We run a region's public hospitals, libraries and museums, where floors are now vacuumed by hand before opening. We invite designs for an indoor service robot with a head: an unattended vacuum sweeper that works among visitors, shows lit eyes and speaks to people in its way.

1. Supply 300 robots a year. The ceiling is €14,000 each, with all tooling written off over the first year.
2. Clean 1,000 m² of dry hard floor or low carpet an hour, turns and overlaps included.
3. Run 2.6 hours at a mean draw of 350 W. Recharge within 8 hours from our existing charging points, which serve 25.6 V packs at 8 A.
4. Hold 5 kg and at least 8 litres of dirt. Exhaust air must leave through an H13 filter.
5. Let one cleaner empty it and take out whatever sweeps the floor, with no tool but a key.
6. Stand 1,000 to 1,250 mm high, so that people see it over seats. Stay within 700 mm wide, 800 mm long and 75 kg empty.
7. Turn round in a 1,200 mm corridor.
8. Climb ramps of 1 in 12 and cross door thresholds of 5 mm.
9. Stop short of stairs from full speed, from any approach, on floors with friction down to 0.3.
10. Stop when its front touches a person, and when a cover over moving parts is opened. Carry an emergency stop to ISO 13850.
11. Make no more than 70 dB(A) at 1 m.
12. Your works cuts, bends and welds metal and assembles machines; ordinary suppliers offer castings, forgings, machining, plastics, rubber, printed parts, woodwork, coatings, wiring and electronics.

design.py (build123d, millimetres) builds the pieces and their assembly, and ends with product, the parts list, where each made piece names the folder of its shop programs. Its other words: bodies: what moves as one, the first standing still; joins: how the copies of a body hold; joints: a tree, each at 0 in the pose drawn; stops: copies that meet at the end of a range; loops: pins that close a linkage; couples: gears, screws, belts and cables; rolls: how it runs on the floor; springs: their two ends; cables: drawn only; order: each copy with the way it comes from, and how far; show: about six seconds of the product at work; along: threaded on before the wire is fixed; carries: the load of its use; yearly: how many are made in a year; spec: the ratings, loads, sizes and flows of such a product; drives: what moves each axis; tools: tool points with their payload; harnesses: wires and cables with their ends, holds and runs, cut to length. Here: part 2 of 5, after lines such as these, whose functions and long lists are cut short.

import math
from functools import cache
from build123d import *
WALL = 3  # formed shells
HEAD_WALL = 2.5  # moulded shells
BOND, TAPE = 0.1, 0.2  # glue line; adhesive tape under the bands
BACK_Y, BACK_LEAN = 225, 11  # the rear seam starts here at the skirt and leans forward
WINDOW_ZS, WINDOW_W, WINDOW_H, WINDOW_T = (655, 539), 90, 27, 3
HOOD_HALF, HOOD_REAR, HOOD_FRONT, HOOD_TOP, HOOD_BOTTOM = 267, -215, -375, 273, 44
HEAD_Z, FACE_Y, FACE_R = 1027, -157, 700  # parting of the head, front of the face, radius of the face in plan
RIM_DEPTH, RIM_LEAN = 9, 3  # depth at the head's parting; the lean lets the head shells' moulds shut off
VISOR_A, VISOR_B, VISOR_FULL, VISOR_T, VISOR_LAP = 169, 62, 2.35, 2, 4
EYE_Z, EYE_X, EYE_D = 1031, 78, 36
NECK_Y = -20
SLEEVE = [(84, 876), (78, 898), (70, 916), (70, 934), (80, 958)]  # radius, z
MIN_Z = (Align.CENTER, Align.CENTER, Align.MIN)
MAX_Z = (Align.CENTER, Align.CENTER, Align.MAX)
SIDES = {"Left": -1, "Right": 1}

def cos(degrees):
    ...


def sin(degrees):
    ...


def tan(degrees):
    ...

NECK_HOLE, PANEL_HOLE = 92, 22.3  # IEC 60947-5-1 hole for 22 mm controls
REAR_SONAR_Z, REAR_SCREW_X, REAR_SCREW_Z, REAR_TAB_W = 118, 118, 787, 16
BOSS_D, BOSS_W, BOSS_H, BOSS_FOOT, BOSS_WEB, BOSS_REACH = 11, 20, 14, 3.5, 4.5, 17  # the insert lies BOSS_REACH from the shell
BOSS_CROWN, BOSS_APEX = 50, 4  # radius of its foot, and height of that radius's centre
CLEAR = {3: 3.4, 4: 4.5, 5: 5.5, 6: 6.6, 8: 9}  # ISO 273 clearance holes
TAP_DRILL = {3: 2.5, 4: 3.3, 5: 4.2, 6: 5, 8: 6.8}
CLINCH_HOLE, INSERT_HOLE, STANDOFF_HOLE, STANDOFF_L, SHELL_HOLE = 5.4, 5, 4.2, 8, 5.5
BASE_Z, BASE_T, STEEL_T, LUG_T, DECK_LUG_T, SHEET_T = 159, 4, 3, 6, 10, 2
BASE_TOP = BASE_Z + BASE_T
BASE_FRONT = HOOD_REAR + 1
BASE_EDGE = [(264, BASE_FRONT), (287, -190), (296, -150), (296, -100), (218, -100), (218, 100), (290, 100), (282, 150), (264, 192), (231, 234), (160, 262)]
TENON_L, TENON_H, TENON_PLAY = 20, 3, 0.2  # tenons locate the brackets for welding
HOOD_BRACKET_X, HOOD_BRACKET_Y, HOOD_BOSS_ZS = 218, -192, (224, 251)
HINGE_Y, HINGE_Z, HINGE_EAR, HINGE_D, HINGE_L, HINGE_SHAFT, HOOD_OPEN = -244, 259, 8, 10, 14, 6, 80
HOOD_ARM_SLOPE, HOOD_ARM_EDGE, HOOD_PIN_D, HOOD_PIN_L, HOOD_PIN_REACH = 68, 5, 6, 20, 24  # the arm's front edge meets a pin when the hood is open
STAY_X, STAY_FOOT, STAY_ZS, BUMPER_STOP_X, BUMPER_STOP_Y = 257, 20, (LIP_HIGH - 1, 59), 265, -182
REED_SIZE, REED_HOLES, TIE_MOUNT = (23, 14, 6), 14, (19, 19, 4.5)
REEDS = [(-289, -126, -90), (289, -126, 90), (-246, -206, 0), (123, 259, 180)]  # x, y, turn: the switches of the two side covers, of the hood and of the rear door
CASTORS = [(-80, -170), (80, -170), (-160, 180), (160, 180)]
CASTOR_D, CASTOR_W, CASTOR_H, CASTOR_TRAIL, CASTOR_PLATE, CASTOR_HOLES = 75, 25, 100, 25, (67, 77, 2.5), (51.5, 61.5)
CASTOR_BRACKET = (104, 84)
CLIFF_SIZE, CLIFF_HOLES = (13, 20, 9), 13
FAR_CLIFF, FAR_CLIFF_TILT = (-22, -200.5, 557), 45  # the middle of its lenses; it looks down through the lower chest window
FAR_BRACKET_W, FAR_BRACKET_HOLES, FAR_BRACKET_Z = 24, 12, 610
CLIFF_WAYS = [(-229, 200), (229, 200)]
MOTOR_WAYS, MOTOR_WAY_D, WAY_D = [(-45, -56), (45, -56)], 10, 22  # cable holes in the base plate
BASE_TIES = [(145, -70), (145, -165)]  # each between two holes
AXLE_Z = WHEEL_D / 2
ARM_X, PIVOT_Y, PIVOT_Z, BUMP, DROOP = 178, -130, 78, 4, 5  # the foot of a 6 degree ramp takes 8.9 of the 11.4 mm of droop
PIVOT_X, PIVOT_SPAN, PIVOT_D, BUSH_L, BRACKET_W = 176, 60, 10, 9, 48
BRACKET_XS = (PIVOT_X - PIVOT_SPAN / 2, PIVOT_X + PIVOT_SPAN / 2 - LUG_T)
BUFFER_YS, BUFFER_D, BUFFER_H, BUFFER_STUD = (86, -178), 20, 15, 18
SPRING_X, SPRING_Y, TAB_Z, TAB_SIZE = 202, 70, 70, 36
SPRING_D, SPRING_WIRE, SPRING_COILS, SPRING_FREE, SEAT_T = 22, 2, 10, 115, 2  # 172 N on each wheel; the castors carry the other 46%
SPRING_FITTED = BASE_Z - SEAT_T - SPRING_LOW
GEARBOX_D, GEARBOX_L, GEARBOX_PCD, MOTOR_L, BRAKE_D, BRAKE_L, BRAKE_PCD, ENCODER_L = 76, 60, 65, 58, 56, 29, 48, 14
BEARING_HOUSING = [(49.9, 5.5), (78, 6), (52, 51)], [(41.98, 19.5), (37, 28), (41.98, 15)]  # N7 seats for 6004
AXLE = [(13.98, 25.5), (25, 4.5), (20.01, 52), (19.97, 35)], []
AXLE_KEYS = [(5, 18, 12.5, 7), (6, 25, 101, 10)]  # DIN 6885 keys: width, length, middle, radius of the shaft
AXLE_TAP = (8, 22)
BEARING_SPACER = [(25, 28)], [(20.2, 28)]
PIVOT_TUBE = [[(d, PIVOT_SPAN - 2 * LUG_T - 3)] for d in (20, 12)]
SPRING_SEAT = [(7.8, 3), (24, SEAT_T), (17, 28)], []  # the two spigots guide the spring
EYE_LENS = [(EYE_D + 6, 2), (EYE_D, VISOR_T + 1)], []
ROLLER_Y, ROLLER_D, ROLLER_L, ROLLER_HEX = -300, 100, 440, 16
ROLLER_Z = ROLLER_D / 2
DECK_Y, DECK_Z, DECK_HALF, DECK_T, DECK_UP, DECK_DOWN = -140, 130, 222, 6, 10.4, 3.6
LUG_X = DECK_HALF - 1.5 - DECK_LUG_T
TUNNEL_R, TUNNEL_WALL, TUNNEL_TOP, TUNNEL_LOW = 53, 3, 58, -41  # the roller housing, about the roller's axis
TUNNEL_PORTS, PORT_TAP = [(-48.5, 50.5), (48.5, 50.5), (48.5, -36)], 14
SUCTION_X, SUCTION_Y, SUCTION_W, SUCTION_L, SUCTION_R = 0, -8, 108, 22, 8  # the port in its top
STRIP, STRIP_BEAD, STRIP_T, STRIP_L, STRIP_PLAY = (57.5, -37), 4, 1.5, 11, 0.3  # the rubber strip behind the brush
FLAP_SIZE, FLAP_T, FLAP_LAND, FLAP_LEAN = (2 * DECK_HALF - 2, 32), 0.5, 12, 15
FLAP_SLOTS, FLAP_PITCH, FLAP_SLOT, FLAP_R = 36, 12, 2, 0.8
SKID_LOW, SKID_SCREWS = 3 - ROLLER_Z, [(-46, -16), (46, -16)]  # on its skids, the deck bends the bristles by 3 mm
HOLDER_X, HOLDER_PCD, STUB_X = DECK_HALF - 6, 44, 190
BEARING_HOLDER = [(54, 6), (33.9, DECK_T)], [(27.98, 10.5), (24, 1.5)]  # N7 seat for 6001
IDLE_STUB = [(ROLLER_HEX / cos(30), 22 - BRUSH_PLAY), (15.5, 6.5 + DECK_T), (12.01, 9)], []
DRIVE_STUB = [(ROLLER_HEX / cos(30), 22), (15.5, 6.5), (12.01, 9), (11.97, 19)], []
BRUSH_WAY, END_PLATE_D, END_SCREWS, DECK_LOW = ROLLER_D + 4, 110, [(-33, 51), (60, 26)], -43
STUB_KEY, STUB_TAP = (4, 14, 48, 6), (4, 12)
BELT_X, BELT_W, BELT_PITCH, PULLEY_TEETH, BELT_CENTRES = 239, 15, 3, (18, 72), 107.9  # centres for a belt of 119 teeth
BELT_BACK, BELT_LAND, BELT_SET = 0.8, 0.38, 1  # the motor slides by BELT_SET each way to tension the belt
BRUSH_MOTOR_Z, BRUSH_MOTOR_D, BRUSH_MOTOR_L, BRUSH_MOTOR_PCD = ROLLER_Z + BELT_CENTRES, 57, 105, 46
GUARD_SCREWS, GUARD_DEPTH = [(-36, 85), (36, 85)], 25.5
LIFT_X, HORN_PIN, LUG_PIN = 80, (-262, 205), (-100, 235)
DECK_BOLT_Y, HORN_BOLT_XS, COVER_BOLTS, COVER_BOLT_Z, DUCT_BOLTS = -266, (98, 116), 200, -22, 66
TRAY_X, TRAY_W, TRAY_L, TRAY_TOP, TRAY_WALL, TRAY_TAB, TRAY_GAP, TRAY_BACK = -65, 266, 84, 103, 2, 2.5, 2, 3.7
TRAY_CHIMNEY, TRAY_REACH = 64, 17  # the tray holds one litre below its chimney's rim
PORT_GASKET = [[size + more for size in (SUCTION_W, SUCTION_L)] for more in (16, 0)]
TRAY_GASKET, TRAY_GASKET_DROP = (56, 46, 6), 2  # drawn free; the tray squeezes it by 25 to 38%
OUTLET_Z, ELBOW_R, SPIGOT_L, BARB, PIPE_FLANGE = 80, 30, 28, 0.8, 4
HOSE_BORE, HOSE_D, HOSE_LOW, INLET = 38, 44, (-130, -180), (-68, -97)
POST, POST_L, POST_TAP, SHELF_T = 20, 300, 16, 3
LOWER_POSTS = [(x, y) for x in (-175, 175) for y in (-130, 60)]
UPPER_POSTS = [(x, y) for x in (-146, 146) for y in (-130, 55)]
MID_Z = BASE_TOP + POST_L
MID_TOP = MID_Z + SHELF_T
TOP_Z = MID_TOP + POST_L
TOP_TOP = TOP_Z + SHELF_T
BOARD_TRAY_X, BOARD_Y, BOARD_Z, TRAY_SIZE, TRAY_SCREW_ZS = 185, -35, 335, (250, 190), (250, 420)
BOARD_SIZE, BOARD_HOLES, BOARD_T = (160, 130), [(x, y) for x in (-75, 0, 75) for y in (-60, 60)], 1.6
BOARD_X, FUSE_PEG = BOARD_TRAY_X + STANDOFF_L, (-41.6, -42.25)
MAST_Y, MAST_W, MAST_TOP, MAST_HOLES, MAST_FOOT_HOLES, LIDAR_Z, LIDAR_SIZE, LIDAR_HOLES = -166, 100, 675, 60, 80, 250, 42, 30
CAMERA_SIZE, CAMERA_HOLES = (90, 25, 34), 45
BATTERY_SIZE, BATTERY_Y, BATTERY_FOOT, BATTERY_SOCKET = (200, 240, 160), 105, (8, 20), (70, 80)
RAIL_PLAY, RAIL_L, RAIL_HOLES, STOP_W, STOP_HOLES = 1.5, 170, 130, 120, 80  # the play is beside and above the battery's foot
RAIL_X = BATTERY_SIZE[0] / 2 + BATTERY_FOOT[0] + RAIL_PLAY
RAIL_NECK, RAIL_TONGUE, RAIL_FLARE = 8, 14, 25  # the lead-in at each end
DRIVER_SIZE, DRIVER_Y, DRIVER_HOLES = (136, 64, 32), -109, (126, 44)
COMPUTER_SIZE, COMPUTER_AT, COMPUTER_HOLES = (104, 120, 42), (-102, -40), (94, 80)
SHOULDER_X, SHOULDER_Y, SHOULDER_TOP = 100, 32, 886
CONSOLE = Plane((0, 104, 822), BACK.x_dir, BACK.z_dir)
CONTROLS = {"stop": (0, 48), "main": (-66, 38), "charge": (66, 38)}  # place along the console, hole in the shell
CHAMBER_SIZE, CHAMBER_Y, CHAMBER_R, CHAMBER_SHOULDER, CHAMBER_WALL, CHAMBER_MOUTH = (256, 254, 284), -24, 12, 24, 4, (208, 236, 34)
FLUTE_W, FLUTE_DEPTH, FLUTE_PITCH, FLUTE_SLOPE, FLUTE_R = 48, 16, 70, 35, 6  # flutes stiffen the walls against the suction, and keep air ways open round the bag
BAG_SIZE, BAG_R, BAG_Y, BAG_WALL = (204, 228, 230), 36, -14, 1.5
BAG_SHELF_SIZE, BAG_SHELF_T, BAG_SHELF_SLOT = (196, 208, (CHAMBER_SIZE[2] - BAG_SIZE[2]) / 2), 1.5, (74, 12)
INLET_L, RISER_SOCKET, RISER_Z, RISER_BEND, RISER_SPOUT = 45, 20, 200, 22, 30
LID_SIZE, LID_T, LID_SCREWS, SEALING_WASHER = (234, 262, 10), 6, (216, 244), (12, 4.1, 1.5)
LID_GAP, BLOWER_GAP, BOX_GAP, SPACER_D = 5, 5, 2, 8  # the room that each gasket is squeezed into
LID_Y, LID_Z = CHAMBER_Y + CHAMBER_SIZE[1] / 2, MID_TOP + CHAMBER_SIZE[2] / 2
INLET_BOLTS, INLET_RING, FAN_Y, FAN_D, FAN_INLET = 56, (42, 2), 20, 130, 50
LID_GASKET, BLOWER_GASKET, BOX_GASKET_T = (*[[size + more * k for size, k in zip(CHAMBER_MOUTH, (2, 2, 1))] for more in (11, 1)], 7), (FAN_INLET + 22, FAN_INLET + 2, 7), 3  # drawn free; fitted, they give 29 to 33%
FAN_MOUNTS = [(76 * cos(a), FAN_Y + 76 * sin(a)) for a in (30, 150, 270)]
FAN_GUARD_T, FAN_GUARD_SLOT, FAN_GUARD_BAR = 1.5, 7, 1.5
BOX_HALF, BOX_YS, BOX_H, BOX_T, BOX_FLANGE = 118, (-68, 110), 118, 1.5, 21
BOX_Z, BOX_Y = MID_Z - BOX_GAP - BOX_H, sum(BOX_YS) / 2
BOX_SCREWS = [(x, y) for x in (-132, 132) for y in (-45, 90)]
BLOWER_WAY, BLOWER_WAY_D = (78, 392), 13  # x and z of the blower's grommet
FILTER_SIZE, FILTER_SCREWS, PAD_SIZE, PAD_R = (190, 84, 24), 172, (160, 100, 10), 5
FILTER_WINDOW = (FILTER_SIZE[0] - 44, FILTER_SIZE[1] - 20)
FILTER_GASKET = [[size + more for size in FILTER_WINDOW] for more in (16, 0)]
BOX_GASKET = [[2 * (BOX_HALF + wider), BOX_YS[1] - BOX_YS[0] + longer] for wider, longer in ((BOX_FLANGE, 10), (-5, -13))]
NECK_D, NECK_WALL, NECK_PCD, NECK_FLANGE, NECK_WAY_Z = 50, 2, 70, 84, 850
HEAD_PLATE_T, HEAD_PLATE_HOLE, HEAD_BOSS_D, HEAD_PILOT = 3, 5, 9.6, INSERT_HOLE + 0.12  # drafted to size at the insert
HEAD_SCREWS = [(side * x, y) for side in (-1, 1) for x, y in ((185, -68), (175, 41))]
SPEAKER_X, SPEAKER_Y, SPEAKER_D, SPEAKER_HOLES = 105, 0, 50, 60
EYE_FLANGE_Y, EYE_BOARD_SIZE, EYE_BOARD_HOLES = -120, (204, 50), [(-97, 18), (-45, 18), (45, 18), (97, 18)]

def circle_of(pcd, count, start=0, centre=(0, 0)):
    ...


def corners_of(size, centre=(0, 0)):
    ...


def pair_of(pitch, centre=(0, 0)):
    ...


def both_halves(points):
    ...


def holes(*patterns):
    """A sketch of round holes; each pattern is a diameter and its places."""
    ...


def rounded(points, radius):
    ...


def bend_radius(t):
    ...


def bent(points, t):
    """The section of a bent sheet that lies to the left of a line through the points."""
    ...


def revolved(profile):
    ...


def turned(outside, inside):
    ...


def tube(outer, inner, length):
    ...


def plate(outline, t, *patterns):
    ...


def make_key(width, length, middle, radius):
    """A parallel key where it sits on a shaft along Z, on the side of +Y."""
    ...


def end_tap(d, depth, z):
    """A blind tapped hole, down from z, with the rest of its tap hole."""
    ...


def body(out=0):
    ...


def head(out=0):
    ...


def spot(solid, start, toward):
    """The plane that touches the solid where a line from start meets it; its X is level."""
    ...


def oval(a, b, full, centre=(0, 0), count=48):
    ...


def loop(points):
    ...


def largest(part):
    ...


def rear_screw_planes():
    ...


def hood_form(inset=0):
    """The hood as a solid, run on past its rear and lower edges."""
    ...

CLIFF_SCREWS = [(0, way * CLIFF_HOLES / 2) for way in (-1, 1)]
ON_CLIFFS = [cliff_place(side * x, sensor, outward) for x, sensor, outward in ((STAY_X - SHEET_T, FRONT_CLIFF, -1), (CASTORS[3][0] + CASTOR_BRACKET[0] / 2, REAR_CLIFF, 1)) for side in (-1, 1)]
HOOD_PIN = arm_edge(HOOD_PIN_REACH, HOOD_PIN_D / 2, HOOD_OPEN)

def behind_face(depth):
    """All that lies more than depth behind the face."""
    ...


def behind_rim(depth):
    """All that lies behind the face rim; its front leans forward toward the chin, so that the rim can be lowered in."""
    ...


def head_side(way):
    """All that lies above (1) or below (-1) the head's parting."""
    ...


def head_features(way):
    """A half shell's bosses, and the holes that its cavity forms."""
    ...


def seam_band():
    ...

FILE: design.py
def head_shell(way):
    (bosses, wells), band = head_features(way), seam_band()
    with BuildPart() as room:
        add(head(-HEAD_WALL))
        add(bosses, mode=Mode.SUBTRACT)
    with BuildPart() as part:
        add(head())
        add(head_side(way), mode=Mode.INTERSECT)
        add(behind_rim(RIM_DEPTH + 0.2), mode=Mode.INTERSECT)
        add(room.part, mode=Mode.SUBTRACT)
        if way < 0:
            add(band)
        for well in wells:
            add(well, mode=Mode.SUBTRACT)
    return part.part


@cache
def make_upper_head_shell():
    return head_shell(1)


@cache
def make_lower_head_shell():
    return head_shell(-1)


def visor_opening():
    with BuildPart() as part:
        for y in (FACE_Y - 10, FACE_Y + 40):
            grown = (FACE_Y + 10 - y) * tan(3)
            with BuildSketch(Plane.XZ.offset(-y)):
                add(loop(oval(VISOR_A + grown, VISOR_B + grown, VISOR_FULL, (0, EYE_Z))))
        loft(ruled=True)
    return part.part


@cache
def make_face_rim():
    opening = visor_opening()
    with BuildPart() as part:
        add(head())
        add(behind_rim(RIM_DEPTH), mode=Mode.SUBTRACT)
        add(opening, mode=Mode.SUBTRACT)
        add(head(-HEAD_WALL), mode=Mode.SUBTRACT)
    return part.part


VISOR_R = FACE_R - HEAD_WALL - BOND


def on_visor(x):
    turn = math.degrees(math.asin(x / VISOR_R))
    return Plane((x, FACE_Y + FACE_R - VISOR_R * cos(turn), EYE_Z), (cos(turn), sin(turn), 0), (sin(turn), -cos(turn), 0))


def visor_outline(z=0):
    return oval(VISOR_A + VISOR_LAP, VISOR_B + VISOR_LAP - 1, VISOR_FULL, (0, z))


def make_visor():
    with BuildPart() as part:
        with BuildSketch(Plane.XZ.offset(100)):
            add(loop(visor_outline(EYE_Z)))
        extrude(amount=80)
        add(behind_face(FACE_R - VISOR_R), mode=Mode.INTERSECT)
        add(behind_face(FACE_R - VISOR_R + VISOR_T), mode=Mode.SUBTRACT)
        with Locations(on_visor(-EYE_X), on_visor(EYE_X)):
            Cylinder(EYE_D / 2 + 0.2, 10, mode=Mode.SUBTRACT)
    return part.part


def make_eye_lens():
    return turned(*EYE_LENS)


@cache
def make_neck_sleeve():
    with BuildPart() as part:
        with BuildSketch(Plane.XZ.offset(-NECK_Y)):
            with BuildLine():
                outside = Spline(*SLEEVE)
                inside = Spline(*[(r - HEAD_WALL, z) for r, z in SLEEVE])
                Line(outside @ 0, inside @ 0)
                Line(outside @ 1, inside @ 1)
            make_face()
        revolve(axis=Axis((0, NECK_Y, 0), (0, 0, 1)))
        add(body(BOND), mode=Mode.SUBTRACT)
        add(head(BOND), mode=Mode.SUBTRACT)
    return largest(part)


# ---------------------------------------------------------------- bonded bosses that carry the shells
def make_shell_boss():
    """Its crowned foot (at X = 0) beds in methacrylate on any shell; its underside, with an M4 insert, seats on the frame."""
    with BuildPart() as part:
        with BuildSketch(Plane.XY.offset(BOSS_APEX)) as section:
            Rectangle(2 * BOSS_FOOT, BOSS_W)
            Rectangle(BOSS_REACH, BOSS_WEB, align=(Align.MIN, Align.CENTER))
            with Locations((BOSS_REACH, 0)):
                Circle(BOSS_D / 2)
        extrude(amount=BOSS_H - BOSS_APEX, taper=1)
        extrude(-section.sketch.face(), amount=BOSS_APEX, taper=1)
        with Locations((BOSS_CROWN, 0, BOSS_APEX)):
            Sphere(BOSS_CROWN, mode=Mode.INTERSECT)
        with Locations((BOSS_REACH, 0, BOSS_APEX)):
            waist, mouth = INSERT_HOLE / 2, INSERT_HOLE / 2 + BOSS_H * tan(0.55)
            Cone(waist, mouth, BOSS_H, align=MIN_Z, mode=Mode.SUBTRACT)
            Cone(mouth, waist, BOSS_H, align=MAX_Z, mode=Mode.SUBTRACT)
    return part.part


def boss_at(room, start, toward, up):
    """The place of a boss that stands along up, where a line in its seat meets the shell."""
    up, rise = Vector(up), BOSS_H / 2
    for _ in range(4):
        wall = spot(room, Vector(start) + up * rise, toward)
        rise = BOSS_APEX + BOSS_CROWN * wall.z_dir.dot(up)
    inward = (up * wall.z_dir.dot(up) - wall.z_dir).normalized()
    foot = wall.origin - (wall.z_dir + inward) * BOSS_CROWN
    return Plane(foot - up * (foot - Vector(start)).dot(up), inward, up).location


@cache
def bosses():
    """The places of the bosses, by what they stand on; left before right."""
    room, up, down, ahead = body(-WALL), (0, 0, 1), (0, 0, -1), (0, -1, 0)
    sides = SIDES.values()
    return {
        "flank base": [boss_at(room, (s * 200, y, BASE_TOP), (s, 0, 0), up) for s in sides for y in (-190, 165)],
        "flank top": [boss_at(room, (s * 100, -10, TOP_Z), (s, 0, 0), down) for s in sides],
        "chest middle": [boss_at(room, (s * 76, -150, MID_TOP), ahead, up) for s in sides],
        "chest shoulder": [boss_at(room, (s * SHOULDER_X, SHOULDER_Y, 850), up, ahead) for s in sides],
        "rear base": [boss_at(room, (s * 234, 200, BASE_TOP), (0, 1, 0), up) for s in sides],
        "hood": [boss_at(hood_form(WALL), (s * 200, BASE_FRONT, z), (s, 0, 0), ahead) for s in sides for z in HOOD_BOSS_ZS]}


def boss_screws(*seats):
    return [(place * Pos(BOSS_REACH, 0)).position for seat in seats for place in bosses()[seat]]


def boss_holes(*seats):
    return SHELL_HOLE, [(p.X, p.Y) for p in boss_screws(*seats)]


# ---------------------------------------------------------------- chassis
RAIL_SCREWS = corners_of((2 * (RAIL_X + 14), RAIL_HOLES), (0, BATTERY_Y - 25))
STOP_SCREWS = corners_of((STOP_HOLES, BATTERY_SIZE[1] + 26), (0, BATTERY_Y))
MAST_FOOT_SCREWS = pair_of(MAST_FOOT_HOLES, (0, MAST_Y + 14))
DRIVER_SCREWS = corners_of(DRIVER_HOLES, (0, DRIVER_Y))
ON_REEDS = [Location((x, y, BASE_TOP), turn) for x, y, turn in REEDS]
REED_EARS = pair_of(REED_HOLES, (0, 3))
REED_SCREWS = [tuple((place * Pos(*p)).position)[:2] for place in ON_REEDS for p in REED_EARS]
BUFFERS = [(side * (ARM_X + LUG_T / 2), y) for side in (-1, 1) for y in BUFFER_YS]


def make_base_plate():
    legs = [(x + way * (CASTOR_BRACKET[0] - STEEL_T) / 2, y, STEEL_T) for x, y in CASTORS for way in (-1, 1)]
    pairs = [(LUG_X, DECK_Y, DECK_LUG_T), (HOOD_BRACKET_X, HOOD_BRACKET_Y, LUG_T), (BUMPER_STOP_X, BUMPER_STOP_Y, LUG_T), *[(x, PIVOT_Y, LUG_T) for x in BRACKET_XS]]
    lugs = [(side * (x + t / 2), y, t) for x, y, t in pairs for side in (-1, 1)] + [(LIFT_X - LUG_T / 2, LUG_PIN[0], LUG_T)]
    with BuildSketch() as outline:
        add(rounded(both_halves(BASE_EDGE), 8))
        for x, y, t in legs + lugs:
            with Locations((x, y)):
                Rectangle(t + TENON_PLAY, TENON_L + TENON_PLAY, mode=Mode.SUBTRACT)
    return plate(outline.sketch, BASE_T,
                 boss_holes("flank base", "rear base"), (CLEAR[6], LOWER_POSTS), (8, pair_of(2 * SPRING_X, (0, SPRING_Y))),
                 (WAY_D, CLIFF_WAYS), (MOTOR_WAY_D, MOTOR_WAYS), (CLEAR[5], [p for centre in BASE_TIES for p in pair_of(12, centre)]),
                 (CLEAR[6], BUFFERS), (3, REED_SCREWS), (4, RAIL_SCREWS + STOP_SCREWS + MAST_FOOT_SCREWS + DRIVER_SCREWS))  # the last two are tapped


def tenoned(outline, middle, level):
    """The outline with a tenon for the base plate, on its edge at that level."""
    with BuildSketch() as sketch:
        add(outline)
        with Locations((middle, level)):
            RectangleRounded(TENON_L, 2 * TENON_H, 1)
    return sketch.sketch


def make_castor_bracket():
    half, high = CASTOR_BRACKET[0] / 2, BASE_Z - CASTOR_H
    sensor = [(ON_CLIFFS[3] * Pos(*p)).position - Vector(*CASTORS[3], CASTOR_H) for p in CLIFF_SCREWS]
    with BuildPart() as part:
        with BuildSketch(Plane.XZ):
            add(bent([(-half, high), (-half, 0), (half, 0), (half, high)], STEEL_T))
        extrude(amount=CASTOR_BRACKET[1] / 2, both=True)
        with Locations(*[(x, y, high) for x, y in pair_of(2 * half - STEEL_T)]):
            Box(STEEL_T, TENON_L, TENON_H, align=MIN_Z)
        with Locations(*corners_of(CASTOR_HOLES)):
            Hole(CLEAR[8] / 2)
        with Locations(*[Plane.YZ.location * Pos(p.Y, p.Z) for p in sensor]):
            Hole(1.5)  # M3
    return part.part


def make_arm_bracket():
    """One stands at each end of a wheel arm's pivot."""
    high = BASE_Z - PIVOT_Z
    return plate(tenoned(rounded(both_halves([(15, -15), (BRACKET_W / 2, high)]), 1), 0, high), LUG_T, (PIVOT_D + 0.1, [(0, 0)]))


def make_deck_lug():
    high = BASE_Z - DECK_Z
    return plate(tenoned(rounded([(-13, -13), (13, -13), (24, high), (-24, high)], 1), 0, high), DECK_LUG_T, (8, [(0, 0)]))  # M8


def make_lift_lug():
    low = BASE_TOP - LUG_PIN[1]
    return plate(tenoned(rounded([(-25, low), (25, low), (10, 10), (-10, 10)], 1), 0, low), LUG_T, (5, [(0, 0)]))  # M5


def make_hood_bracket():
    """Drawn in the robot's Y and Z; it reaches the hinge from below, under the swing of the hood's rear edge."""
    front, rear = HINGE_Y - HINGE_EAR, HINGE_Y + HINGE_EAR
    with BuildSketch() as outline:
        Polygon((BASE_FRONT + 2, BASE_TOP), (HOOD_BRACKET_Y + 20, BASE_TOP), (rear + 6, HINGE_Z - 36), (rear, HINGE_Z - 22), (rear, HINGE_Z), (front, HINGE_Z), (front, HINGE_Z - 40), align=None)
        SlotCenterPoint((Vector(HINGE_Y, HINGE_Z) + Vector(HOOD_PIN)) / 2, HOOD_PIN, 2 * HINGE_EAR)
    return plate(tenoned(outline.sketch, HOOD_BRACKET_Y, BASE_TOP), LUG_T, (HINGE_D, [(HINGE_Y, HINGE_Z)]), (HOOD_PIN_D, [HOOD_PIN]))


def make_bumper_stop():
    """Drawn in the robot's Y and Z."""
    low, high = STAY_ZS
    outline = rounded([(HOOD_REAR, low), (HOOD_REAR + 12, low), (BUMPER_STOP_Y + 20, BASE_Z), (BUMPER_STOP_Y - 20, BASE_Z), (HOOD_REAR, high)], 1)
    return plate(tenoned(outline, BUMPER_STOP_Y, BASE_Z), LUG_T)


def make_battery_rail():
    """A flared tongue at each end of its web leads the battery's foot in."""
    high, corner, knee = BATTERY_FOOT[1] + RAIL_PLAY, bend_radius(SHEET_T), RAIL_L / 2 + RAIL_NECK
    out, tip = RAIL_TONGUE * sin(RAIL_FLARE), knee + RAIL_TONGUE * cos(RAIL_FLARE)
    with BuildPart() as part:
        with BuildSketch(Plane.XZ):
            add(bent([(-BATTERY_FOOT[0], high), (0, high), (0, 0), (22, 0)], SHEET_T))
        extrude(amount=RAIL_L / 2, both=True)
        with BuildSketch(Plane.XY.offset(SHEET_T + corner + 1)):
            add(bent([(out, tip), (0, knee), (0, -knee), (out, -tip)], SHEET_T))
        extrude(amount=high - SHEET_T - 2 * (corner + 1), dir=(0, 0, 1))
        with Locations((14, -RAIL_HOLES / 2), (14, RAIL_HOLES / 2)):
            Hole(CLEAR[4] / 2)
    return part.part


def angle_bracket(width, foot, high, t, foot_holes, upright_holes=()):
    """A foot on Z = 0 that runs toward +Y from an upright, whose outer face is Y = 0."""
    with BuildPart() as part:
        with BuildSketch(Plane.YZ):
            add(bent([(0, high), (0, 0), (foot, 0)], t))
        extrude(amount=width / 2, both=True)
        fillet(part.edges().filter_by(Axis.Y).group_by(Axis.Z)[-1], 4)
        with Locations(*foot_holes):
            Hole(CLEAR[4] / 2)
        for d, places in upright_holes:
            with Locations(*[Plane.XZ.location * Pos(*p) for p in places]):
                Hole(d / 2)
    return part.part


def make_battery_stop():
    return angle_bracket(STOP_W, 22, 30, SHEET_T, pair_of(STOP_HOLES, (0, 13)))


# ---------------------------------------------------------------- wheel module
def make_wheel_arm():
    """Drawn in the robot's Y and Z. Its nose and its tail meet the rubber buffers."""
    under = BASE_Z - BUFFER_H
    tail, nose = (PIVOT_Z + (under - PIVOT_Z) * cos(turn) - (abs(y - PIVOT_Y) + BUFFER_D / 2) * sin(turn) for y, turn in zip(BUFFER_YS, (BUMP, DROOP)))
    outline = rounded([(-146, 60), (92, 60), (104, 84), (104, tail), (42, tail), (25, 137), (-35, 137), (-110, 104), (-146, 104), (-168, nose), (-197, nose), (-197, 122)], 2)
    return plate(outline, LUG_T, (50.2, [(0, AXLE_Z)]), (CLEAR[5], circle_of(GEARBOX_PCD, 4, 45, (0, AXLE_Z))), (20.2, [(PIVOT_Y, PIVOT_Z)]))


def make_spring_tab():
    return plate(RectangleRounded(TAB_SIZE, TAB_SIZE, 1), LUG_T, (8, [(0, 0)]))


def make_pivot_tube():
    return turned(*PIVOT_TUBE)


def make_bearing_housing():
    with BuildPart() as part:
        add(turned(*BEARING_HOUSING))
        with Locations(*circle_of(GEARBOX_PCD, 4, 45)):
            Hole(CLEAR[5] / 2)
    return part.part


def keyed_shaft(steps, keys, tap):
    with BuildPart() as part:
        add(turned(*steps))
        add([make_key(*key) for key in keys], mode=Mode.SUBTRACT)
        add(end_tap(*tap, sum(length for _, length in steps[0])), mode=Mode.SUBTRACT)
    return part.part


def make_axle():
    return keyed_shaft(AXLE, AXLE_KEYS, AXLE_TAP)


def make_bearing_spacer():
    return turned(*BEARING_SPACER)


def make_spring_seat():
    return turned(*SPRING_SEAT)


def make_wheel_spring():  # the coil is drawn as its envelope
    return tube(SPRING_D, SPRING_D - 2 * SPRING_WIRE, SPRING_FITTED)


# ---------------------------------------------------------------- brush deck, drawn about the roller's axis
DECK_PIVOT = (DECK_Y - ROLLER_Y, DECK_Z - ROLLER_Z)
HOLDER_SCREWS = circle_of(HOLDER_PCD, 3, 90)
HOLDER_HOLES = [(34.2, [(0, 0)]), (CLEAR[4], HOLDER_SCREWS)]
BRUSH_MOTOR_SCREWS = circle_of(BRUSH_MOTOR_PCD, 4, 45, (0, BELT_CENTRES))
PITCH_RADII = [n * BELT_PITCH / math.tau for n in PULLEY_TEETH]


def deck_arm(top, cut_out, *patterns):
    u, v = DECK_PIVOT
    outline = rounded([(-58, -16), (-44, DECK_LOW), (58, DECK_LOW), (64, 10), (u - 10, v - 20), (u + 15, v - 15), (u + 15, v + 15), (u - 10, v + 15), (56, 62), *top, (-58, 62)], 6)
    arm = plate(outline, DECK_T, (CLEAR[5], TUNNEL_PORTS), (12, [DECK_PIVOT]), *patterns)
    with BuildPart() as part:
        add(arm)
        extrude(cut_out, amount=DECK_T, mode=Mode.SUBTRACT)
    return part.part


def make_idle_deck_arm():
    """The brush slides out through it, once the end plate is off."""
    with BuildSketch() as way:
        Circle(BRUSH_WAY / 2)
        Rectangle(72, 60, align=(Align.CENTER, Align.MAX))
    return deck_arm([], way.sketch, (4, END_SCREWS))  # M4


def make_motor_deck_arm():
    with BuildSketch() as slots:
        for d, places in ((25.2, [(0, BELT_CENTRES)]), (CLEAR[4], BRUSH_MOTOR_SCREWS)):
            with Locations(*places):
                SlotCenterToCenter(2 * BELT_SET, d, rotation=90)
    return deck_arm(both_halves([(46, 92), (24, BELT_CENTRES + 30)]), slots.sketch, *HOLDER_HOLES, (4, GUARD_SCREWS + SKID_SCREWS))  # M4


def make_end_plate():
    with BuildSketch() as outline:
        Circle(END_PLATE_D / 2)
        for screw in END_SCREWS:
            SlotCenterPoint(Vector(screw) / 2, screw, 18)
        split(bisect_by=Plane.XZ.offset(-DECK_LOW), keep=Keep.BOTTOM)
    return plate(outline.sketch, DECK_T, *HOLDER_HOLES, (CLEAR[4], END_SCREWS), (4, SKID_SCREWS))  # M4


def make_deck_skid():
    """It sets the brush's depth, shuts the end of the housing, and lifts the deck over sills."""
    with BuildSketch() as outline:
        add(rounded([(-55, -8), (-55, -26), (-38, SKID_LOW), (58, SKID_LOW), (72, -30), (56, -8)], 4))
        Circle(PITCH_RADII[1] + 5, mode=Mode.SUBTRACT)
        fillet(outline.vertices().group_by(Axis.Y)[-1].sort_by_distance((0, 0))[:2], 2)
    return plate(outline.sketch, DECK_T, (CLEAR[4], SKID_SCREWS), (11, TUNNEL_PORTS[2:]))


def strip_section(play=0):
    with BuildSketch() as sketch:
        Circle((STRIP_BEAD + play) / 2)
        Rectangle(STRIP_T + play, STRIP_L, align=(Align.CENTER, Align.MAX))
    return sketch.sketch


def make_sealing_strip():
    """Its bead slides into a groove of the roller housing, between the deck's arms."""
    with BuildPart() as part:
        with BuildSketch(Plane.YZ):
            add(strip_section())
        extrude(amount=DECK_HALF, both=True)
    return part.part


def on_land(r, down):
    """A point (y, z) on the flat that the housing's front wall ends in; the flat touches a circle of radius r about the roller."""
    return down * sin(FLAP_LEAN) - r, -r * tan(FLAP_LEAN / 2) - down * cos(FLAP_LEAN)


def make_front_flap():
    """Its upper edge is bonded to the housing's front wall, and its fingers hang limp below it."""
    with BuildPart() as part:
        with BuildSketch():
            RectangleRounded(*FLAP_SIZE, FLAP_R)
            with Locations((0, -FLAP_SIZE[1] / 2)):
                with GridLocations(FLAP_PITCH, 0, FLAP_SLOTS, 1):
                    RectangleRounded(FLAP_SLOT, 2 * (FLAP_SIZE[1] - FLAP_LAND), FLAP_R, mode=Mode.SUBTRACT)
        extrude(amount=FLAP_T)
    return part.part


def roller_housing_section():
    outer, inner, groove = TUNNEL_R + TUNNEL_WALL, TUNNEL_R, strip_section(STRIP_PLAY)
    with BuildSketch() as sketch:
        with BuildLine():
            for r, top in ((outer, TUNNEL_TOP), (inner, TUNNEL_TOP - TUNNEL_WALL)):
                Polyline((r, TUNNEL_LOW), (r, top), (-r, top), on_land(r, 0), on_land(r, FLAP_LAND))
            Line((outer, TUNNEL_LOW), (inner, TUNNEL_LOW))
            Line(on_land(outer, FLAP_LAND), on_land(inner, FLAP_LAND))
        make_face()
        with Locations(*TUNNEL_PORTS):
            RectangleRounded(10, 10, 1.5)
            Circle(TAP_DRILL[5] / 2, mode=Mode.SUBTRACT)
        with Locations(STRIP):
            RectangleRounded(2 * STRIP_BEAD, 2 * STRIP_BEAD, 1.5)
            add(groove, mode=Mode.SUBTRACT)
    return sketch.sketch


def make_roller_housing():
    with BuildPart() as part:
        with BuildSketch(Plane.YZ):
            add(roller_housing_section())
        extrude(amount=DECK_HALF, both=True)
        with BuildSketch(Plane.YZ.offset(-DECK_HALF), Plane.YZ.offset(DECK_HALF)):
            add(holes((5, TUNNEL_PORTS)))  # M5
        extrude(amount=PORT_TAP, both=True, mode=Mode.SUBTRACT)
        with BuildSketch(Plane.XY.offset(TUNNEL_TOP)):
            with Locations((SUCTION_X, SUCTION_Y)):
                RectangleRounded(SUCTION_W, SUCTION_L, SUCTION_R)
            add(holes((CLEAR[4], [(x, DECK_BOLT_Y - ROLLER_Y) for x in HORN_BOLT_XS])))
        extrude(amount=-TUNNEL_WALL, mode=Mode.SUBTRACT)
        with BuildSketch(Plane.XZ.offset(-TUNNEL_R)):
            add(holes((CLEAR[4], pair_of(COVER_BOLTS, (TRAY_X, TUNNEL_TOP + COVER_BOLT_Z)))))
        extrude(amount=-TUNNEL_WALL, mode=Mode.SUBTRACT)
    return part.part


def make_bearing_holder():
    with BuildPart() as part:
        add(turned(*BEARING_HOLDER))
        with Locations(*HOLDER_SCREWS):
            Hole(2)  # M4
    return part.part


def from_hexagon(shaft):
    with BuildPart() as part:
        with BuildSketch():
            RegularPolygon(ROLLER_HEX / 2, 6, major_radius=False)
        extrude(amount=80)
        add(shaft, mode=Mode.INTERSECT)
    return part.part


def make_idle_stub():
    return from_hexagon(turned(*IDLE_STUB))


def make_drive_stub():
    return from_hexagon(keyed_shaft(DRIVE_STUB, [STUB_KEY], STUB_TAP))


def make_lift_horn():
    high = HORN_PIN[1] - ROLLER_Z - TUNNEL_TOP
    reach = [(0, x - LIFT_X + LUG_T) for x in HORN_BOLT_XS]
    return angle_bracket(32, 50, high + 8, LUG_T, reach, [(5, [(DECK_BOLT_Y - HORN_PIN[0], high)])])  # M5


def belt_outline(out):
    """The belt's pitch line, grown by out."""
    small, large = (r + out for r in PITCH_RADII)
    lean = math.degrees(math.asin((large - small) / BELT_CENTRES))
    with BuildSketch() as sketch:
        Polygon(*both_halves([(large * cos(lean), large * sin(lean)), (small * cos(lean), BELT_CENTRES + small * sin(lean))]), align=None)
        Circle(large)
        with Locations((0, BELT_CENTRES)):
            Circle(small)
    return sketch.sketch


def make_belt_guard():
    with BuildPart() as part:
        for wall, depth, mode in ((1.6, GUARD_DEPTH, Mode.ADD), (0, GUARD_DEPTH - 1.6, Mode.SUBTRACT)):
            with BuildSketch():
                add(belt_outline(2.4 + wall))
                with Locations((0, BELT_CENTRES)):
                    Circle(28 + wall)
            extrude(amount=depth, mode=mode)
            if wall:
                with BuildSketch():
                    with Locations((0, GUARD_SCREWS[0][1])):
                        SlotCenterToCenter(2 * GUARD_SCREWS[1][0], 13)
                    add(holes((CLEAR[4], GUARD_SCREWS)), mode=Mode.SUBTRACT)
                extrude(amount=5)
    return part.part


def spigot(length):
    """A pipe end along Z, with a barb that holds the hose's cuff."""
    r = HOSE_BORE / 2
    return revolved([(r - 2, 0), (r, 0), (r, length - 7), (r + BARB, length - 6), (r - 0.8, length), (r - 2, length)])


# The debris tray, its cover and the duct have their origin on the roller housing's upper rear edge
OUTLET = (HOSE_LOW[0] - TRAY_X, OUTLET_Z)
TRAY_PORT = (SUCTION_X - TRAY_X, SUCTION_Y - TUNNEL_R - TUNNEL_WALL)
TRAY_SCREW = (0, -TRAY_BACK - TRAY_L - TRAY_REACH)


def make_tray_cover():
    roof = TRAY_TOP + SHEET_T
    with BuildPart() as part:
        with BuildSketch(Plane.YZ):
            add(bent([(SHEET_T, COVER_BOLT_Z - 8), (SHEET_T, roof), (TRAY_SCREW[1] - 8, roof)], SHEET_T))
        extrude(amount=TRAY_W / 2 + 2, both=True)
        fillet(part.edges().filter_by(Axis.Z).group_by(Axis.Y)[0], 12)
        with BuildSketch(Plane.XZ):
            add(holes((HOSE_BORE - 4, [OUTLET]), (CLINCH_HOLE, pair_of(DUCT_BOLTS, OUTLET)), (CLEAR[4], pair_of(COVER_BOLTS, (0, COVER_BOLT_Z)))))
        extrude(amount=-SHEET_T, mode=Mode.SUBTRACT)
        with Locations(TRAY_SCREW):
            Hole(CLINCH_HOLE / 2)
    return part.part


def make_tray_gasket():
    with BuildPart() as part:
        with BuildSketch():
            RectangleRounded(*TRAY_GASKET[:2], PAD_R)
            with Locations((0, TRAY_GASKET_DROP)):
                Circle(HOSE_BORE / 2 - 2, mode=Mode.SUBTRACT)
        extrude(amount=TRAY_GASKET[2])
    return part.part

def make_suction_duct():
    """The elbow from the tray's cover to the hose."""
    y = HOSE_LOW[1] - (ROLLER_Y + TUNNEL_R + TUNNEL_WALL)
    end = spigot(SPIGOT_L)
    with BuildPart() as part:
        with BuildSketch(Plane.XZ.offset(-SHEET_T)):
            with Locations(OUTLET):
                SlotOverall(DUCT_BOLTS + 14, HOSE_BORE + 2)
            add(holes((HOSE_BORE - 4, [OUTLET]), (CLEAR[4], pair_of(DUCT_BOLTS, OUTLET))), mode=Mode.SUBTRACT)
        extrude(amount=-PIPE_FLANGE)
        with BuildSketch(Plane.XZ.offset(ELBOW_R - y)) as pipe:
            with Locations(OUTLET):
                Circle(HOSE_BORE / 2)
                Circle(HOSE_BORE / 2 - 2, mode=Mode.SUBTRACT)
        extrude(amount=y - ELBOW_R - SHEET_T)
        revolve(pipe.sketch.face(), Axis((0, y - ELBOW_R, OUTLET_Z + ELBOW_R), (1, 0, 0)), 90)
        with Locations((OUTLET[0], y, OUTLET_Z + ELBOW_R)):
            add(end)
    return part.part


def tray_form(inset=0):
    with BuildPart() as part:
        with BuildSketch(Plane.XY.offset(TRAY_TOP)):
            with Locations((0, -TRAY_BACK - TRAY_L / 2)):
                RectangleRounded(TRAY_W - 2 * inset, TRAY_L - 2 * inset, 8 - inset)
        extrude(amount=TRAY_GAP + inset - TRAY_TOP, taper=1)
        fillet(part.edges().group_by(Axis.Z)[0], 3 - inset)
    return part.part


def tray_notch():
    """The air's way out, through the rear wall."""
    half = HOSE_BORE / 2 - 2
    with BuildPart() as part:
        with BuildSketch(Plane.XZ) as notch:
            with Locations((OUTLET[0], 0)):
                Polygon(*both_halves([(half, OUTLET_Z - half), (half + 2, TRAY_TOP + 1)]), align=None)
            fillet(notch.vertices().group_by(Axis.Y)[0], 14)
        extrude(amount=TRAY_BACK + 2 * TRAY_WALL)
    return part.part


def tray_chimney(wall=0):
    with BuildPart() as part:
        with BuildSketch(Plane.XY.offset(TRAY_GAP)):
            with Locations(TRAY_PORT):
                RectangleRounded(SUCTION_W + 2 * wall, SUCTION_L + 2 * wall, SUCTION_R + wall)
        extrude(amount=TRAY_CHIMNEY - TRAY_GAP, taper=1)
    return part.part


def make_debris_tray():
    """It slides out forward under the raised hood. Grit rises through the chimney and falls round it; dust goes on to the bag."""
    outside, inside, notch, chimney, flue = tray_form(), tray_form(TRAY_WALL), tray_notch(), tray_chimney(TRAY_WALL), tray_chimney()
    with BuildPart() as part:
        add(outside)
        add(inside, mode=Mode.SUBTRACT)
        add(chimney)
        add([flue, notch], mode=Mode.SUBTRACT)
        with BuildSketch(Plane.XY.offset(TRAY_TOP)):  # tab for the thumb screw
            with Locations((0, -TRAY_BACK - TRAY_L + 1)):
                RectangleRounded(40, TRAY_REACH + 8, 0.8, align=(Align.CENTER, Align.MAX))
        extrude(amount=-TRAY_TAB, taper=3)
        with Locations((*TRAY_SCREW, TRAY_TOP)):
            Cone(CLEAR[5] / 2, CLEAR[4] / 2, 2 * TRAY_TAB, mode=Mode.SUBTRACT)
    return part.part


def make_port_gasket():
    """Drawn free; the tray squeezes it by a third, and is pressed up against its cover."""
    return frame_gasket(*PORT_GASKET)


# ---------------------------------------------------------------- frame
def post_section():
    """Aluminium profile 20 x 20 with 6 mm slots."""
    with BuildSketch() as sketch:
        RectangleRounded(POST, POST, 1.5)
        with PolarLocations(0, 4):
            Polygon(*both_halves([(2.8, 4), (5.8, 7), (5.8, 8.2), (3.1, 8.2), (3.1, 11)]), align=None, mode=Mode.SUBTRACT)
        Circle(TAP_DRILL[6] / 2, mode=Mode.SUBTRACT)
    return sketch.sketch


def make_post():
    with BuildPart() as part:
        extrude(post_section(), amount=POST_L)
        with Locations((0, 0, 0), (0, 0, POST_L)):
            Cylinder(3, 2 * POST_TAP, mode=Mode.SUBTRACT)  # M6
    return part.part


MAST_SCREW_Z = MID_Z - 18
COMPUTER_SCREWS = corners_of(COMPUTER_HOLES, COMPUTER_AT)
SHOULDER_SCREWS = [p for side in (-1, 1) for p in pair_of(20, (side * SHOULDER_X, SHOULDER_Y + 14))]
NECK_SCREWS = circle_of(NECK_PCD, 4, 45, (0, NECK_Y))


def make_middle_shelf():
    root = MAST_Y + SHEET_T
    outline = rounded(both_halves([(60, root + 14), (60, -213), (92, -213), (92, -145), (187, -145), (187, 80), (150, 115)]), 5)
    with BuildPart() as part:
        add(plate(outline, SHELF_T, (CLEAR[6], LOWER_POSTS + UPPER_POSTS), boss_holes("chest middle"), (CLINCH_HOLE, BOX_SCREWS),
                  (BLOWER_GASKET[0] + 6, [(0, FAN_Y)]), (HOSE_BORE + 3, [INLET]), (CLEAR[4], FAN_MOUNTS + pair_of(INLET_BOLTS, INLET))))
        with BuildSketch(Plane.YZ):  # flange for the sensor mast
            add(bent([(root + 20, SHELF_T), (root, SHELF_T), (root, -28)], SHELF_T))
        extrude(amount=42, both=True)
        with BuildSketch(Plane.XZ.offset(-root)):
            add(holes((CLINCH_HOLE, pair_of(MAST_HOLES, (0, MAST_SCREW_Z - MID_Z)))))
        extrude(amount=-SHELF_T, mode=Mode.SUBTRACT)
    return part.part


def rear_tabs():
    """The faces of the two tabs that the rear shell is screwed to."""
    return [plane.offset(-WALL - 0.4) for plane in rear_screw_planes()]


def make_top_shelf():
    console = Plane(CONSOLE.origin - Vector(0, 0, TOP_Z), CONSOLE.x_dir, CONSOLE.z_dir)
    root, tip = console.origin.Y + console.origin.Z * tan(BACK_LEAN), console.from_local_coords((0, 20))
    outline = rounded(both_halves([(128, -104), (128, -143), (159, -143), (159, -30), (177, -24), (177, 4), (159, 10), (159, 72), (146, 96)]), 3)
    with BuildPart() as part:
        add(plate(outline, SHELF_T, (CLEAR[6], UPPER_POSTS), boss_holes("flank top"), (CLEAR[5], NECK_SCREWS),
                  (CLINCH_HOLE, COMPUTER_SCREWS + SHOULDER_SCREWS)))
        with BuildSketch(Plane.YZ):  # the console
            add(bent([(90, 0), (root, 0), (tip.Y, tip.Z)], SHELF_T))
        extrude(amount=92, both=True)
        with BuildSketch(console):
            add(holes((PANEL_HOLE, [(x, 0) for x, _ in CONTROLS.values()])))
        extrude(amount=5, both=True, mode=Mode.SUBTRACT)
        for seat in rear_tabs():
            out, screw = Vector(seat.z_dir.X, seat.z_dir.Y).normalized(), seat.origin - Vector(0, 0, TOP_Z)
            lean = seat.z_dir.Z / seat.z_dir.dot(out)
            with BuildSketch(Plane((screw.X, screw.Y, 0), out, out.cross(Vector(0, 0, 1)))):
                add(bent([(-35, 0), (screw.Z * lean, 0), (-8 * lean, screw.Z + 8)], SHELF_T))
            extrude(amount=REAR_TAB_W / 2, both=True)
            with Locations(Plane(screw, z_dir=seat.z_dir)):
                Cylinder(CLINCH_HOLE / 2, 3 * SHELF_T, mode=Mode.SUBTRACT)
    return part.part


TRAY_SCREWS = [(y - BOARD_Y, z - BOARD_Z) for _, y in LOWER_POSTS[:2] for z in TRAY_SCREW_ZS]


def make_board_tray():
    return plate(RectangleRounded(*TRAY_SIZE, 8), SHEET_T, (CLEAR[5], TRAY_SCREWS), (STANDOFF_HOLE, BOARD_HOLES))


CAMERA_SCREWS = [p for z in WINDOW_ZS for p in pair_of(CAMERA_HOLES, (0, z))]
LIDAR_SCREWS = pair_of(LIDAR_HOLES, (0, LIDAR_Z))
FAR_BRACKET_SCREWS = pair_of(FAR_BRACKET_HOLES, (FAR_CLIFF[0], FAR_BRACKET_Z))
SENSOR_SCREWS = CAMERA_SCREWS + LIDAR_SCREWS + FAR_BRACKET_SCREWS
ON_FAR_CLIFF = Plane(FAR_CLIFF, (-1, 0, 0), (0, cos(FAR_CLIFF_TILT), -sin(FAR_CLIFF_TILT))).location * Pos(0, CLIFF_SIZE[1] / 2, -CLIFF_SIZE[2] / 2)


def make_sensor_mast():
    patterns = [(CLEAR[3], SENSOR_SCREWS), (CLEAR[5], pair_of(MAST_HOLES, (0, MAST_SCREW_Z)))]
    upright = [(d, [(x, z - BASE_TOP) for x, z in places]) for d, places in patterns]
    return angle_bracket(MAST_W, 22, MAST_TOP - BASE_TOP, SHEET_T, pair_of(MAST_FOOT_HOLES, (0, 14)), upright)


def make_cliff_bracket():
    """It reaches from the mast over the lower camera, and carries the far cliff sensor under its tip."""
    tip = (ON_FAR_CLIFF * Pos(0, -CLIFF_SIZE[1] / 2 - 1)).position
    knee = tip.Z + (MAST_Y - tip.Y) / tan(FAR_CLIFF_TILT)
    with BuildPart() as part:
        with BuildSketch(Plane.YZ.offset(tip.X)):
            add(bent([(tip.Y, tip.Z), (MAST_Y, knee), (MAST_Y, FAR_BRACKET_Z + 6)], SHEET_T))
        extrude(amount=FAR_BRACKET_W / 2, both=True)
        with BuildSketch(Plane.XZ.offset(-MAST_Y)):
            add(holes((3, FAR_BRACKET_SCREWS)))  # M3
        extrude(amount=SHEET_T, mode=Mode.SUBTRACT)
        with BuildSketch(Plane(ON_FAR_CLIFF)):
            add(holes((3, CLIFF_SCREWS)))  # M3
        extrude(amount=-SHEET_T, mode=Mode.SUBTRACT)
    return part.part


def make_shoulder_bracket():
    screw = boss_screws("chest shoulder")[1]
    return angle_bracket(36, 22, SHOULDER_TOP - TOP_TOP, SHEET_T, pair_of(20, (0, 14)), [(SHELL_HOLE, [(0, screw.Z - TOP_TOP)])])


NECK_L = HEAD_Z - TOP_TOP - 2 * LUG_T
NECK_WAY = Plane((-NECK_D / 2, 0, NECK_WAY_Z - TOP_TOP - LUG_T), z_dir=(1, 0, 0))


def make_neck_tube():
    with BuildPart() as part:
        add(tube(NECK_D, NECK_D - 2 * NECK_WALL, NECK_L))
        with Locations(NECK_WAY):
            Cylinder(WAY_D / 2, 20, mode=Mode.SUBTRACT)
    return part.part


def make_neck_flange():
    return plate(Circle(NECK_FLANGE / 2), LUG_T, (NECK_D - 8, [(0, 0)]), (5, circle_of(NECK_PCD, 4, 45)))  # M5


SPEAKERS = pair_of(2 * SPEAKER_X, (0, SPEAKER_Y))
SPEAKER_SCREWS = [p for centre in SPEAKERS for p in pair_of(SPEAKER_HOLES, centre)]


def make_head_plate():
    outline = rounded(both_halves([(160, EYE_FLANGE_Y + 10), (194, -78), (194, 15), (180, 50), (150, 58)]), 8)
    with BuildPart() as part:
        add(plate(outline, HEAD_PLATE_T, (HEAD_PLATE_HOLE, HEAD_SCREWS), (CLEAR[5], NECK_SCREWS), (NECK_D - 8, [(0, NECK_Y)]),
                  (SPEAKER_D - 6, SPEAKERS), (CLINCH_HOLE, SPEAKER_SCREWS)))
        with BuildSketch(Plane.YZ):  # flange for the eye board
            add(bent([(EYE_FLANGE_Y, 30), (EYE_FLANGE_Y, 0), (EYE_FLANGE_Y + 20, 0)], HEAD_PLATE_T))
        extrude(amount=106, both=True)
        with BuildSketch(Plane.XZ.offset(-EYE_FLANGE_Y)):
            add(holes((STANDOFF_HOLE, [(x, y + EYE_Z - HEAD_Z) for x, y in EYE_BOARD_HOLES])))
        extrude(amount=-HEAD_PLATE_T, mode=Mode.SUBTRACT)
    return part.part


# ---------------------------------------------------------------- air system
def sharp_edges(solid):
    normals = {}
    for face in solid.faces():
        for edge in face.edges():
            normals.setdefault(edge, []).append(face.normal_at(edge @ 0.5))
    return [edge for edge, pair in normals.items() if pair[0].dot(pair[-1]) < 0.99]


@cache
def chamber_form(inset=0):
    """A box with three flutes up each side and up the front; those of the sides run on over the top."""
    w, length, h = CHAMBER_SIZE
    with BuildSketch() as flute:
        half, depth = FLUTE_W / 2 + inset / cos(FLUTE_SLOPE), FLUTE_DEPTH + inset
        Polygon(*both_halves([(half - depth * tan(FLUTE_SLOPE), -depth), (half, 0), (half, 1)]), align=None)
        fillet(flute.vertices().group_by(Axis.Y)[0], FLUTE_R + inset)
    side_wall, front_wall = Plane((-w / 2, CHAMBER_Y, 0), (0, 1, 0), (0, 0, 1)), Plane((0, CHAMBER_Y - length / 2, 0), (-1, 0, 0), (0, 0, 1))
    with BuildPart() as part:
        with BuildSketch(Plane.XZ.offset(-CHAMBER_Y)) as front:
            with Locations((0, h / 2)):
                Rectangle(w - 2 * inset, h - 2 * inset)
            fillet(front.vertices().group_by(Axis.Y)[-1], CHAMBER_SHOULDER - inset)
        extrude(amount=length / 2 - inset, both=True)
        fillet(sharp_edges(part.part), CHAMBER_R - inset)
        with BuildLine(Plane.XZ.offset(-CHAMBER_Y)) as arch:
            FilletPolyline(*both_halves([(-w / 2, 0), (-w / 2, h)]), radius=CHAMBER_SHOULDER)
        for wall, path in ((side_wall, arch.wire()), (front_wall, Edge.make_line((0, 0, 0), (0, 0, h)))):
            with BuildSketch(wall):
                with GridLocations(FLUTE_PITCH, 0, 3, 1):
                    add(flute.sketch)
            sweep(path=path, mode=Mode.SUBTRACT)
        fillet(sharp_edges(part.part), FLUTE_R + 1 - inset)
    return part.part


LID_HOLES = corners_of(LID_SCREWS)
CHAMBER_FLOOR_HOLES = [(FAN_INLET, [(0, FAN_Y)]), (HOSE_BORE + 2, [INLET]), (CLEAR[5], FAN_MOUNTS + pair_of(INLET_BOLTS, INLET))]


def make_bag_chamber():
    with BuildPart() as part:
        add(chamber_form())
        add(chamber_form(CHAMBER_WALL), mode=Mode.SUBTRACT)
        extrude(holes(*CHAMBER_FLOOR_HOLES), amount=2 * CHAMBER_WALL, mode=Mode.SUBTRACT)
        with BuildSketch(Plane((0, LID_Y, LID_Z - MID_TOP), (1, 0, 0), (0, -1, 0))):
            RectangleRounded(*CHAMBER_MOUTH)
            add(holes((CLEAR[4], LID_HOLES)))
        extrude(amount=2 * CHAMBER_WALL, mode=Mode.SUBTRACT)
    return part.part


def make_chamber_lid():
    """It seats on the lock nuts of its four studs, which set the squeeze of its gasket."""
    return plate(RectangleRounded(*LID_SIZE), LID_T, (CLEAR[5], LID_HOLES))


def make_lid_gasket():
    outer, inner, t = LID_GASKET
    with BuildPart() as part:
        with BuildSketch():
            RectangleRounded(*outer)
            RectangleRounded(*inner, mode=Mode.SUBTRACT)
        extrude(amount=t)
    return part.part


RISER_CORNER = (INLET[0] + HOSE_BORE / 2 + 8, INLET[1] + RISER_BEND + 4)  # the bag lies round this corner


def make_bag_shelf():
    """It carries the bag level with the chamber's sill, clear of the blower's intake."""
    w, length, h = BAG_SHELF_SIZE
    with BuildPart() as part:
        with BuildSketch(Plane.XZ.offset(-BAG_Y)):
            add(bent(both_halves([(w / 2, CHAMBER_WALL), (w / 2, h)]), BAG_SHELF_T))
        extrude(amount=length / 2, both=True)
        with BuildSketch():
            with Locations((RISER_CORNER[0] + 10, RISER_CORNER[1] + 2)):
                RectangleRounded(w, length, PAD_R, align=Align.MAX)
            with Locations((0, FAN_Y - 7)):
                with GridLocations(BAG_SHELF_SLOT[0] + 12, 1.6 * BAG_SHELF_SLOT[1], 2, 8):
                    SlotOverall(*BAG_SHELF_SLOT)
        extrude(amount=h, mode=Mode.SUBTRACT)
    return part.part


def make_blower_guard():
    """It keeps fingers and the motor filter out of the impeller."""
    with BuildPart() as part:
        Cylinder(BLOWER_GASKET[0] / 2, FAN_GUARD_T, align=MIN_Z)
        with BuildSketch():
            with GridLocations(FAN_GUARD_SLOT + FAN_GUARD_BAR, 0, 6, 1):
                Rectangle(FAN_GUARD_SLOT, FAN_INLET + 2)
            Circle(FAN_INLET / 2, mode=Mode.INTERSECT)
        extrude(amount=FAN_GUARD_T, mode=Mode.SUBTRACT)
    return part.part


def make_inlet_riser():
    """It leads the dirt in near the top of the bag, whose collar slides onto the spout as the bag goes in."""
    r, foot, top = HOSE_BORE / 2, CHAMBER_WALL + INLET_L, RISER_Z - RISER_BEND
    socket = [(r + BOND, foot), (r + BOND, foot - RISER_SOCKET + 1), (r + 1, foot - RISER_SOCKET), (r + 2.5, foot - RISER_SOCKET), (r + 2.5, foot + 2), (r, foot + 5)]
    upright, spout = revolved([(r - 2, foot), *socket, (r, top), (r - 2, top)]), revolved([(r - 2, 0), (r, 0), (r, RISER_SPOUT - 5), (r - 1, RISER_SPOUT), (r - 2, RISER_SPOUT)])
    with BuildPart() as part:
        add(upright)
        revolve(part.faces().sort_by(Axis.Z)[-1], Axis((0, RISER_BEND, top), (-1, 0, 0)), 90)
        with Locations(Plane((0, RISER_BEND, RISER_Z), (1, 0, 0), (0, 1, 0))):
            add(spout)
    return part.part


def make_blower_gasket():
    return tube(*BLOWER_GASKET)


def make_inlet_pipe():
    flange = plate(SlotOverall(INLET_BOLTS + 14, HOSE_BORE + 14), PIPE_FLANGE, (CLEAR[4], pair_of(INLET_BOLTS)))
    bore, cord = INLET_RING
    end, groove = spigot(INLET_L), tube(bore + 2.7 * cord, bore, 0.75 * cord)
    with BuildPart() as part:
        add(flange)
        Cylinder(HOSE_BORE / 2, INLET_L, align=MIN_Z)
        chamfer(part.edges().group_by(Axis.Z)[-1], 1)
        Hole(HOSE_BORE / 2 - 2)
        add(end, rotation=(180, 0, 0))
        add(groove, mode=Mode.SUBTRACT)
    return part.part


def make_silencer_box():
    front, rear = BOX_YS
    corner = bend_radius(BOX_T) + BOX_T
    with BuildPart() as part:
        with BuildSketch(Plane.XZ.offset(-front - corner)):
            add(bent(both_halves([(-BOX_HALF - BOX_FLANGE, BOX_H - BOX_T), (-BOX_HALF, BOX_H - BOX_T), (-BOX_HALF, 0)]), BOX_T))
        extrude(amount=rear - front - 2 * corner, dir=(0, 1, 0))
        with BuildSketch(Plane.YZ):
            add(bent([(front, BOX_H), (front, 0), (rear, 0), (rear, BOX_H)], BOX_T))
        extrude(amount=BOX_HALF - corner, both=True)
        with BuildSketch(Plane((0, rear, BOX_H / 2), (1, 0, 0), (0, -1, 0))):
            RectangleRounded(*FILTER_WINDOW, PAD_R)
            add(holes((CLINCH_HOLE, pair_of(FILTER_SCREWS))))
        extrude(amount=BOX_T, mode=Mode.SUBTRACT)
        with Locations(Plane((BLOWER_WAY[0], front, BLOWER_WAY[1] - BOX_Z), z_dir=(0, 1, 0))):
            Hole(BLOWER_WAY_D / 2, 2 * BOX_T)
        with Locations(*BOX_SCREWS):
            Hole(CLEAR[5] / 2)
    return part.part


BOX_SPACERS = [(x, y - BOX_Y) for x, y in BOX_SCREWS]


def frame_gasket(outer, inner, spacers=()):
    with BuildPart() as part:
        with BuildSketch():
            RectangleRounded(*outer, PAD_R)
            RectangleRounded(*inner, PAD_R, mode=Mode.SUBTRACT)
            for place in spacers:
                with Locations(place):
                    Circle(SPACER_D / 2, mode=Mode.SUBTRACT)
        extrude(amount=BOX_GASKET_T)
    return part.part


def make_box_gasket():
    return frame_gasket(*BOX_GASKET, BOX_SPACERS)


def make_filter_gasket():
    return frame_gasket(*FILTER_GASKET)


def make_corner_seam():
    """A bead of sealant shuts each open corner of the folded box; the origin is the box's sharp corner."""
    corner = bend_radius(BOX_T) + BOX_T
    with BuildPart() as part:
        with BuildSketch():
            Polygon((corner, 0), (corner, corner), (0, corner), align=None)
        extrude(amount=corner)
        with BuildSketch(Plane.XY.offset(corner)):
            Polygon((corner, 0), (corner, BOX_T), (7, BOX_T), (BOX_T, 7), (BOX_T, corner), (0, corner), align=None)
        extrude(amount=BOX_H - corner)
    return part.part


def make_silencer_pad():
    with BuildPart() as part:
        with BuildSketch():
            RectangleRounded(*PAD_SIZE[:2], PAD_R)
        extrude(amount=PAD_SIZE[2])
    return part.part


# ---------------------------------------------------------------- circuit boards, bare
def make_power_board():
    return plate(RectangleRounded(*BOARD_SIZE, 3), BOARD_T, (3.2, BOARD_HOLES), (2.4, [FUSE_PEG]))


def make_controller_board():
    return plate(RectangleRounded(*BOARD_SIZE, 3), BOARD_T, (3.2, BOARD_HOLES))


def make_eye_board():
    return plate(RectangleRounded(*EYE_BOARD_SIZE, 3), BOARD_T, (3.2, EYE_BOARD_HOLES))


# ---------------------------------------------------------------- bought fasteners and bearings
def socket_screw(d, length, head, key):
    """head: its outline from the bearing face up."""
    top = head[-1][1]
    with BuildPart() as part:
        add(revolved([(0, -length), (0.4 * d, -length), (d / 2, 0.1 * d - length), (d / 2, 0), *head, (0, top)]))
        with BuildSketch(Plane.XY.offset(top)):
            RegularPolygon(key / 2, 6, major_radius=False)
        extrude(amount=-0.6 * top, mode=Mode.SUBTRACT)
    return part.part


@cache
def make_button_screw(d, length):
    head, key = {3: (5.7, 2), 4: (7.6, 2.5), 5: (9.5, 3), 6: (10.5, 4), 8: (14, 5)}[d]
    return socket_screw(d, length, [(head / 2, 0), (head / 2, 0.1 * d), (0.39 * head, 0.38 * d), (0.42 * d, 0.55 * d)], key)


@cache
def make_cap_screw(d, length):
    head, key = {3: (5.5, 2.5), 4: (7, 3), 5: (8.5, 4), 6: (10, 5), 8: (13, 6)}[d]
    return socket_screw(d, length, [(head / 2, 0), (head / 2, d)], key)


def make_shoulder_screw(d, length, thread, thread_length):
    with BuildPart() as part:
        add(socket_screw(thread, length + thread_length, [(0.8 * d, 0), (0.8 * d, 0.7 * d)], d / 2))
        Cylinder(d / 2 - 0.02, length, align=MAX_Z)
    return part.part
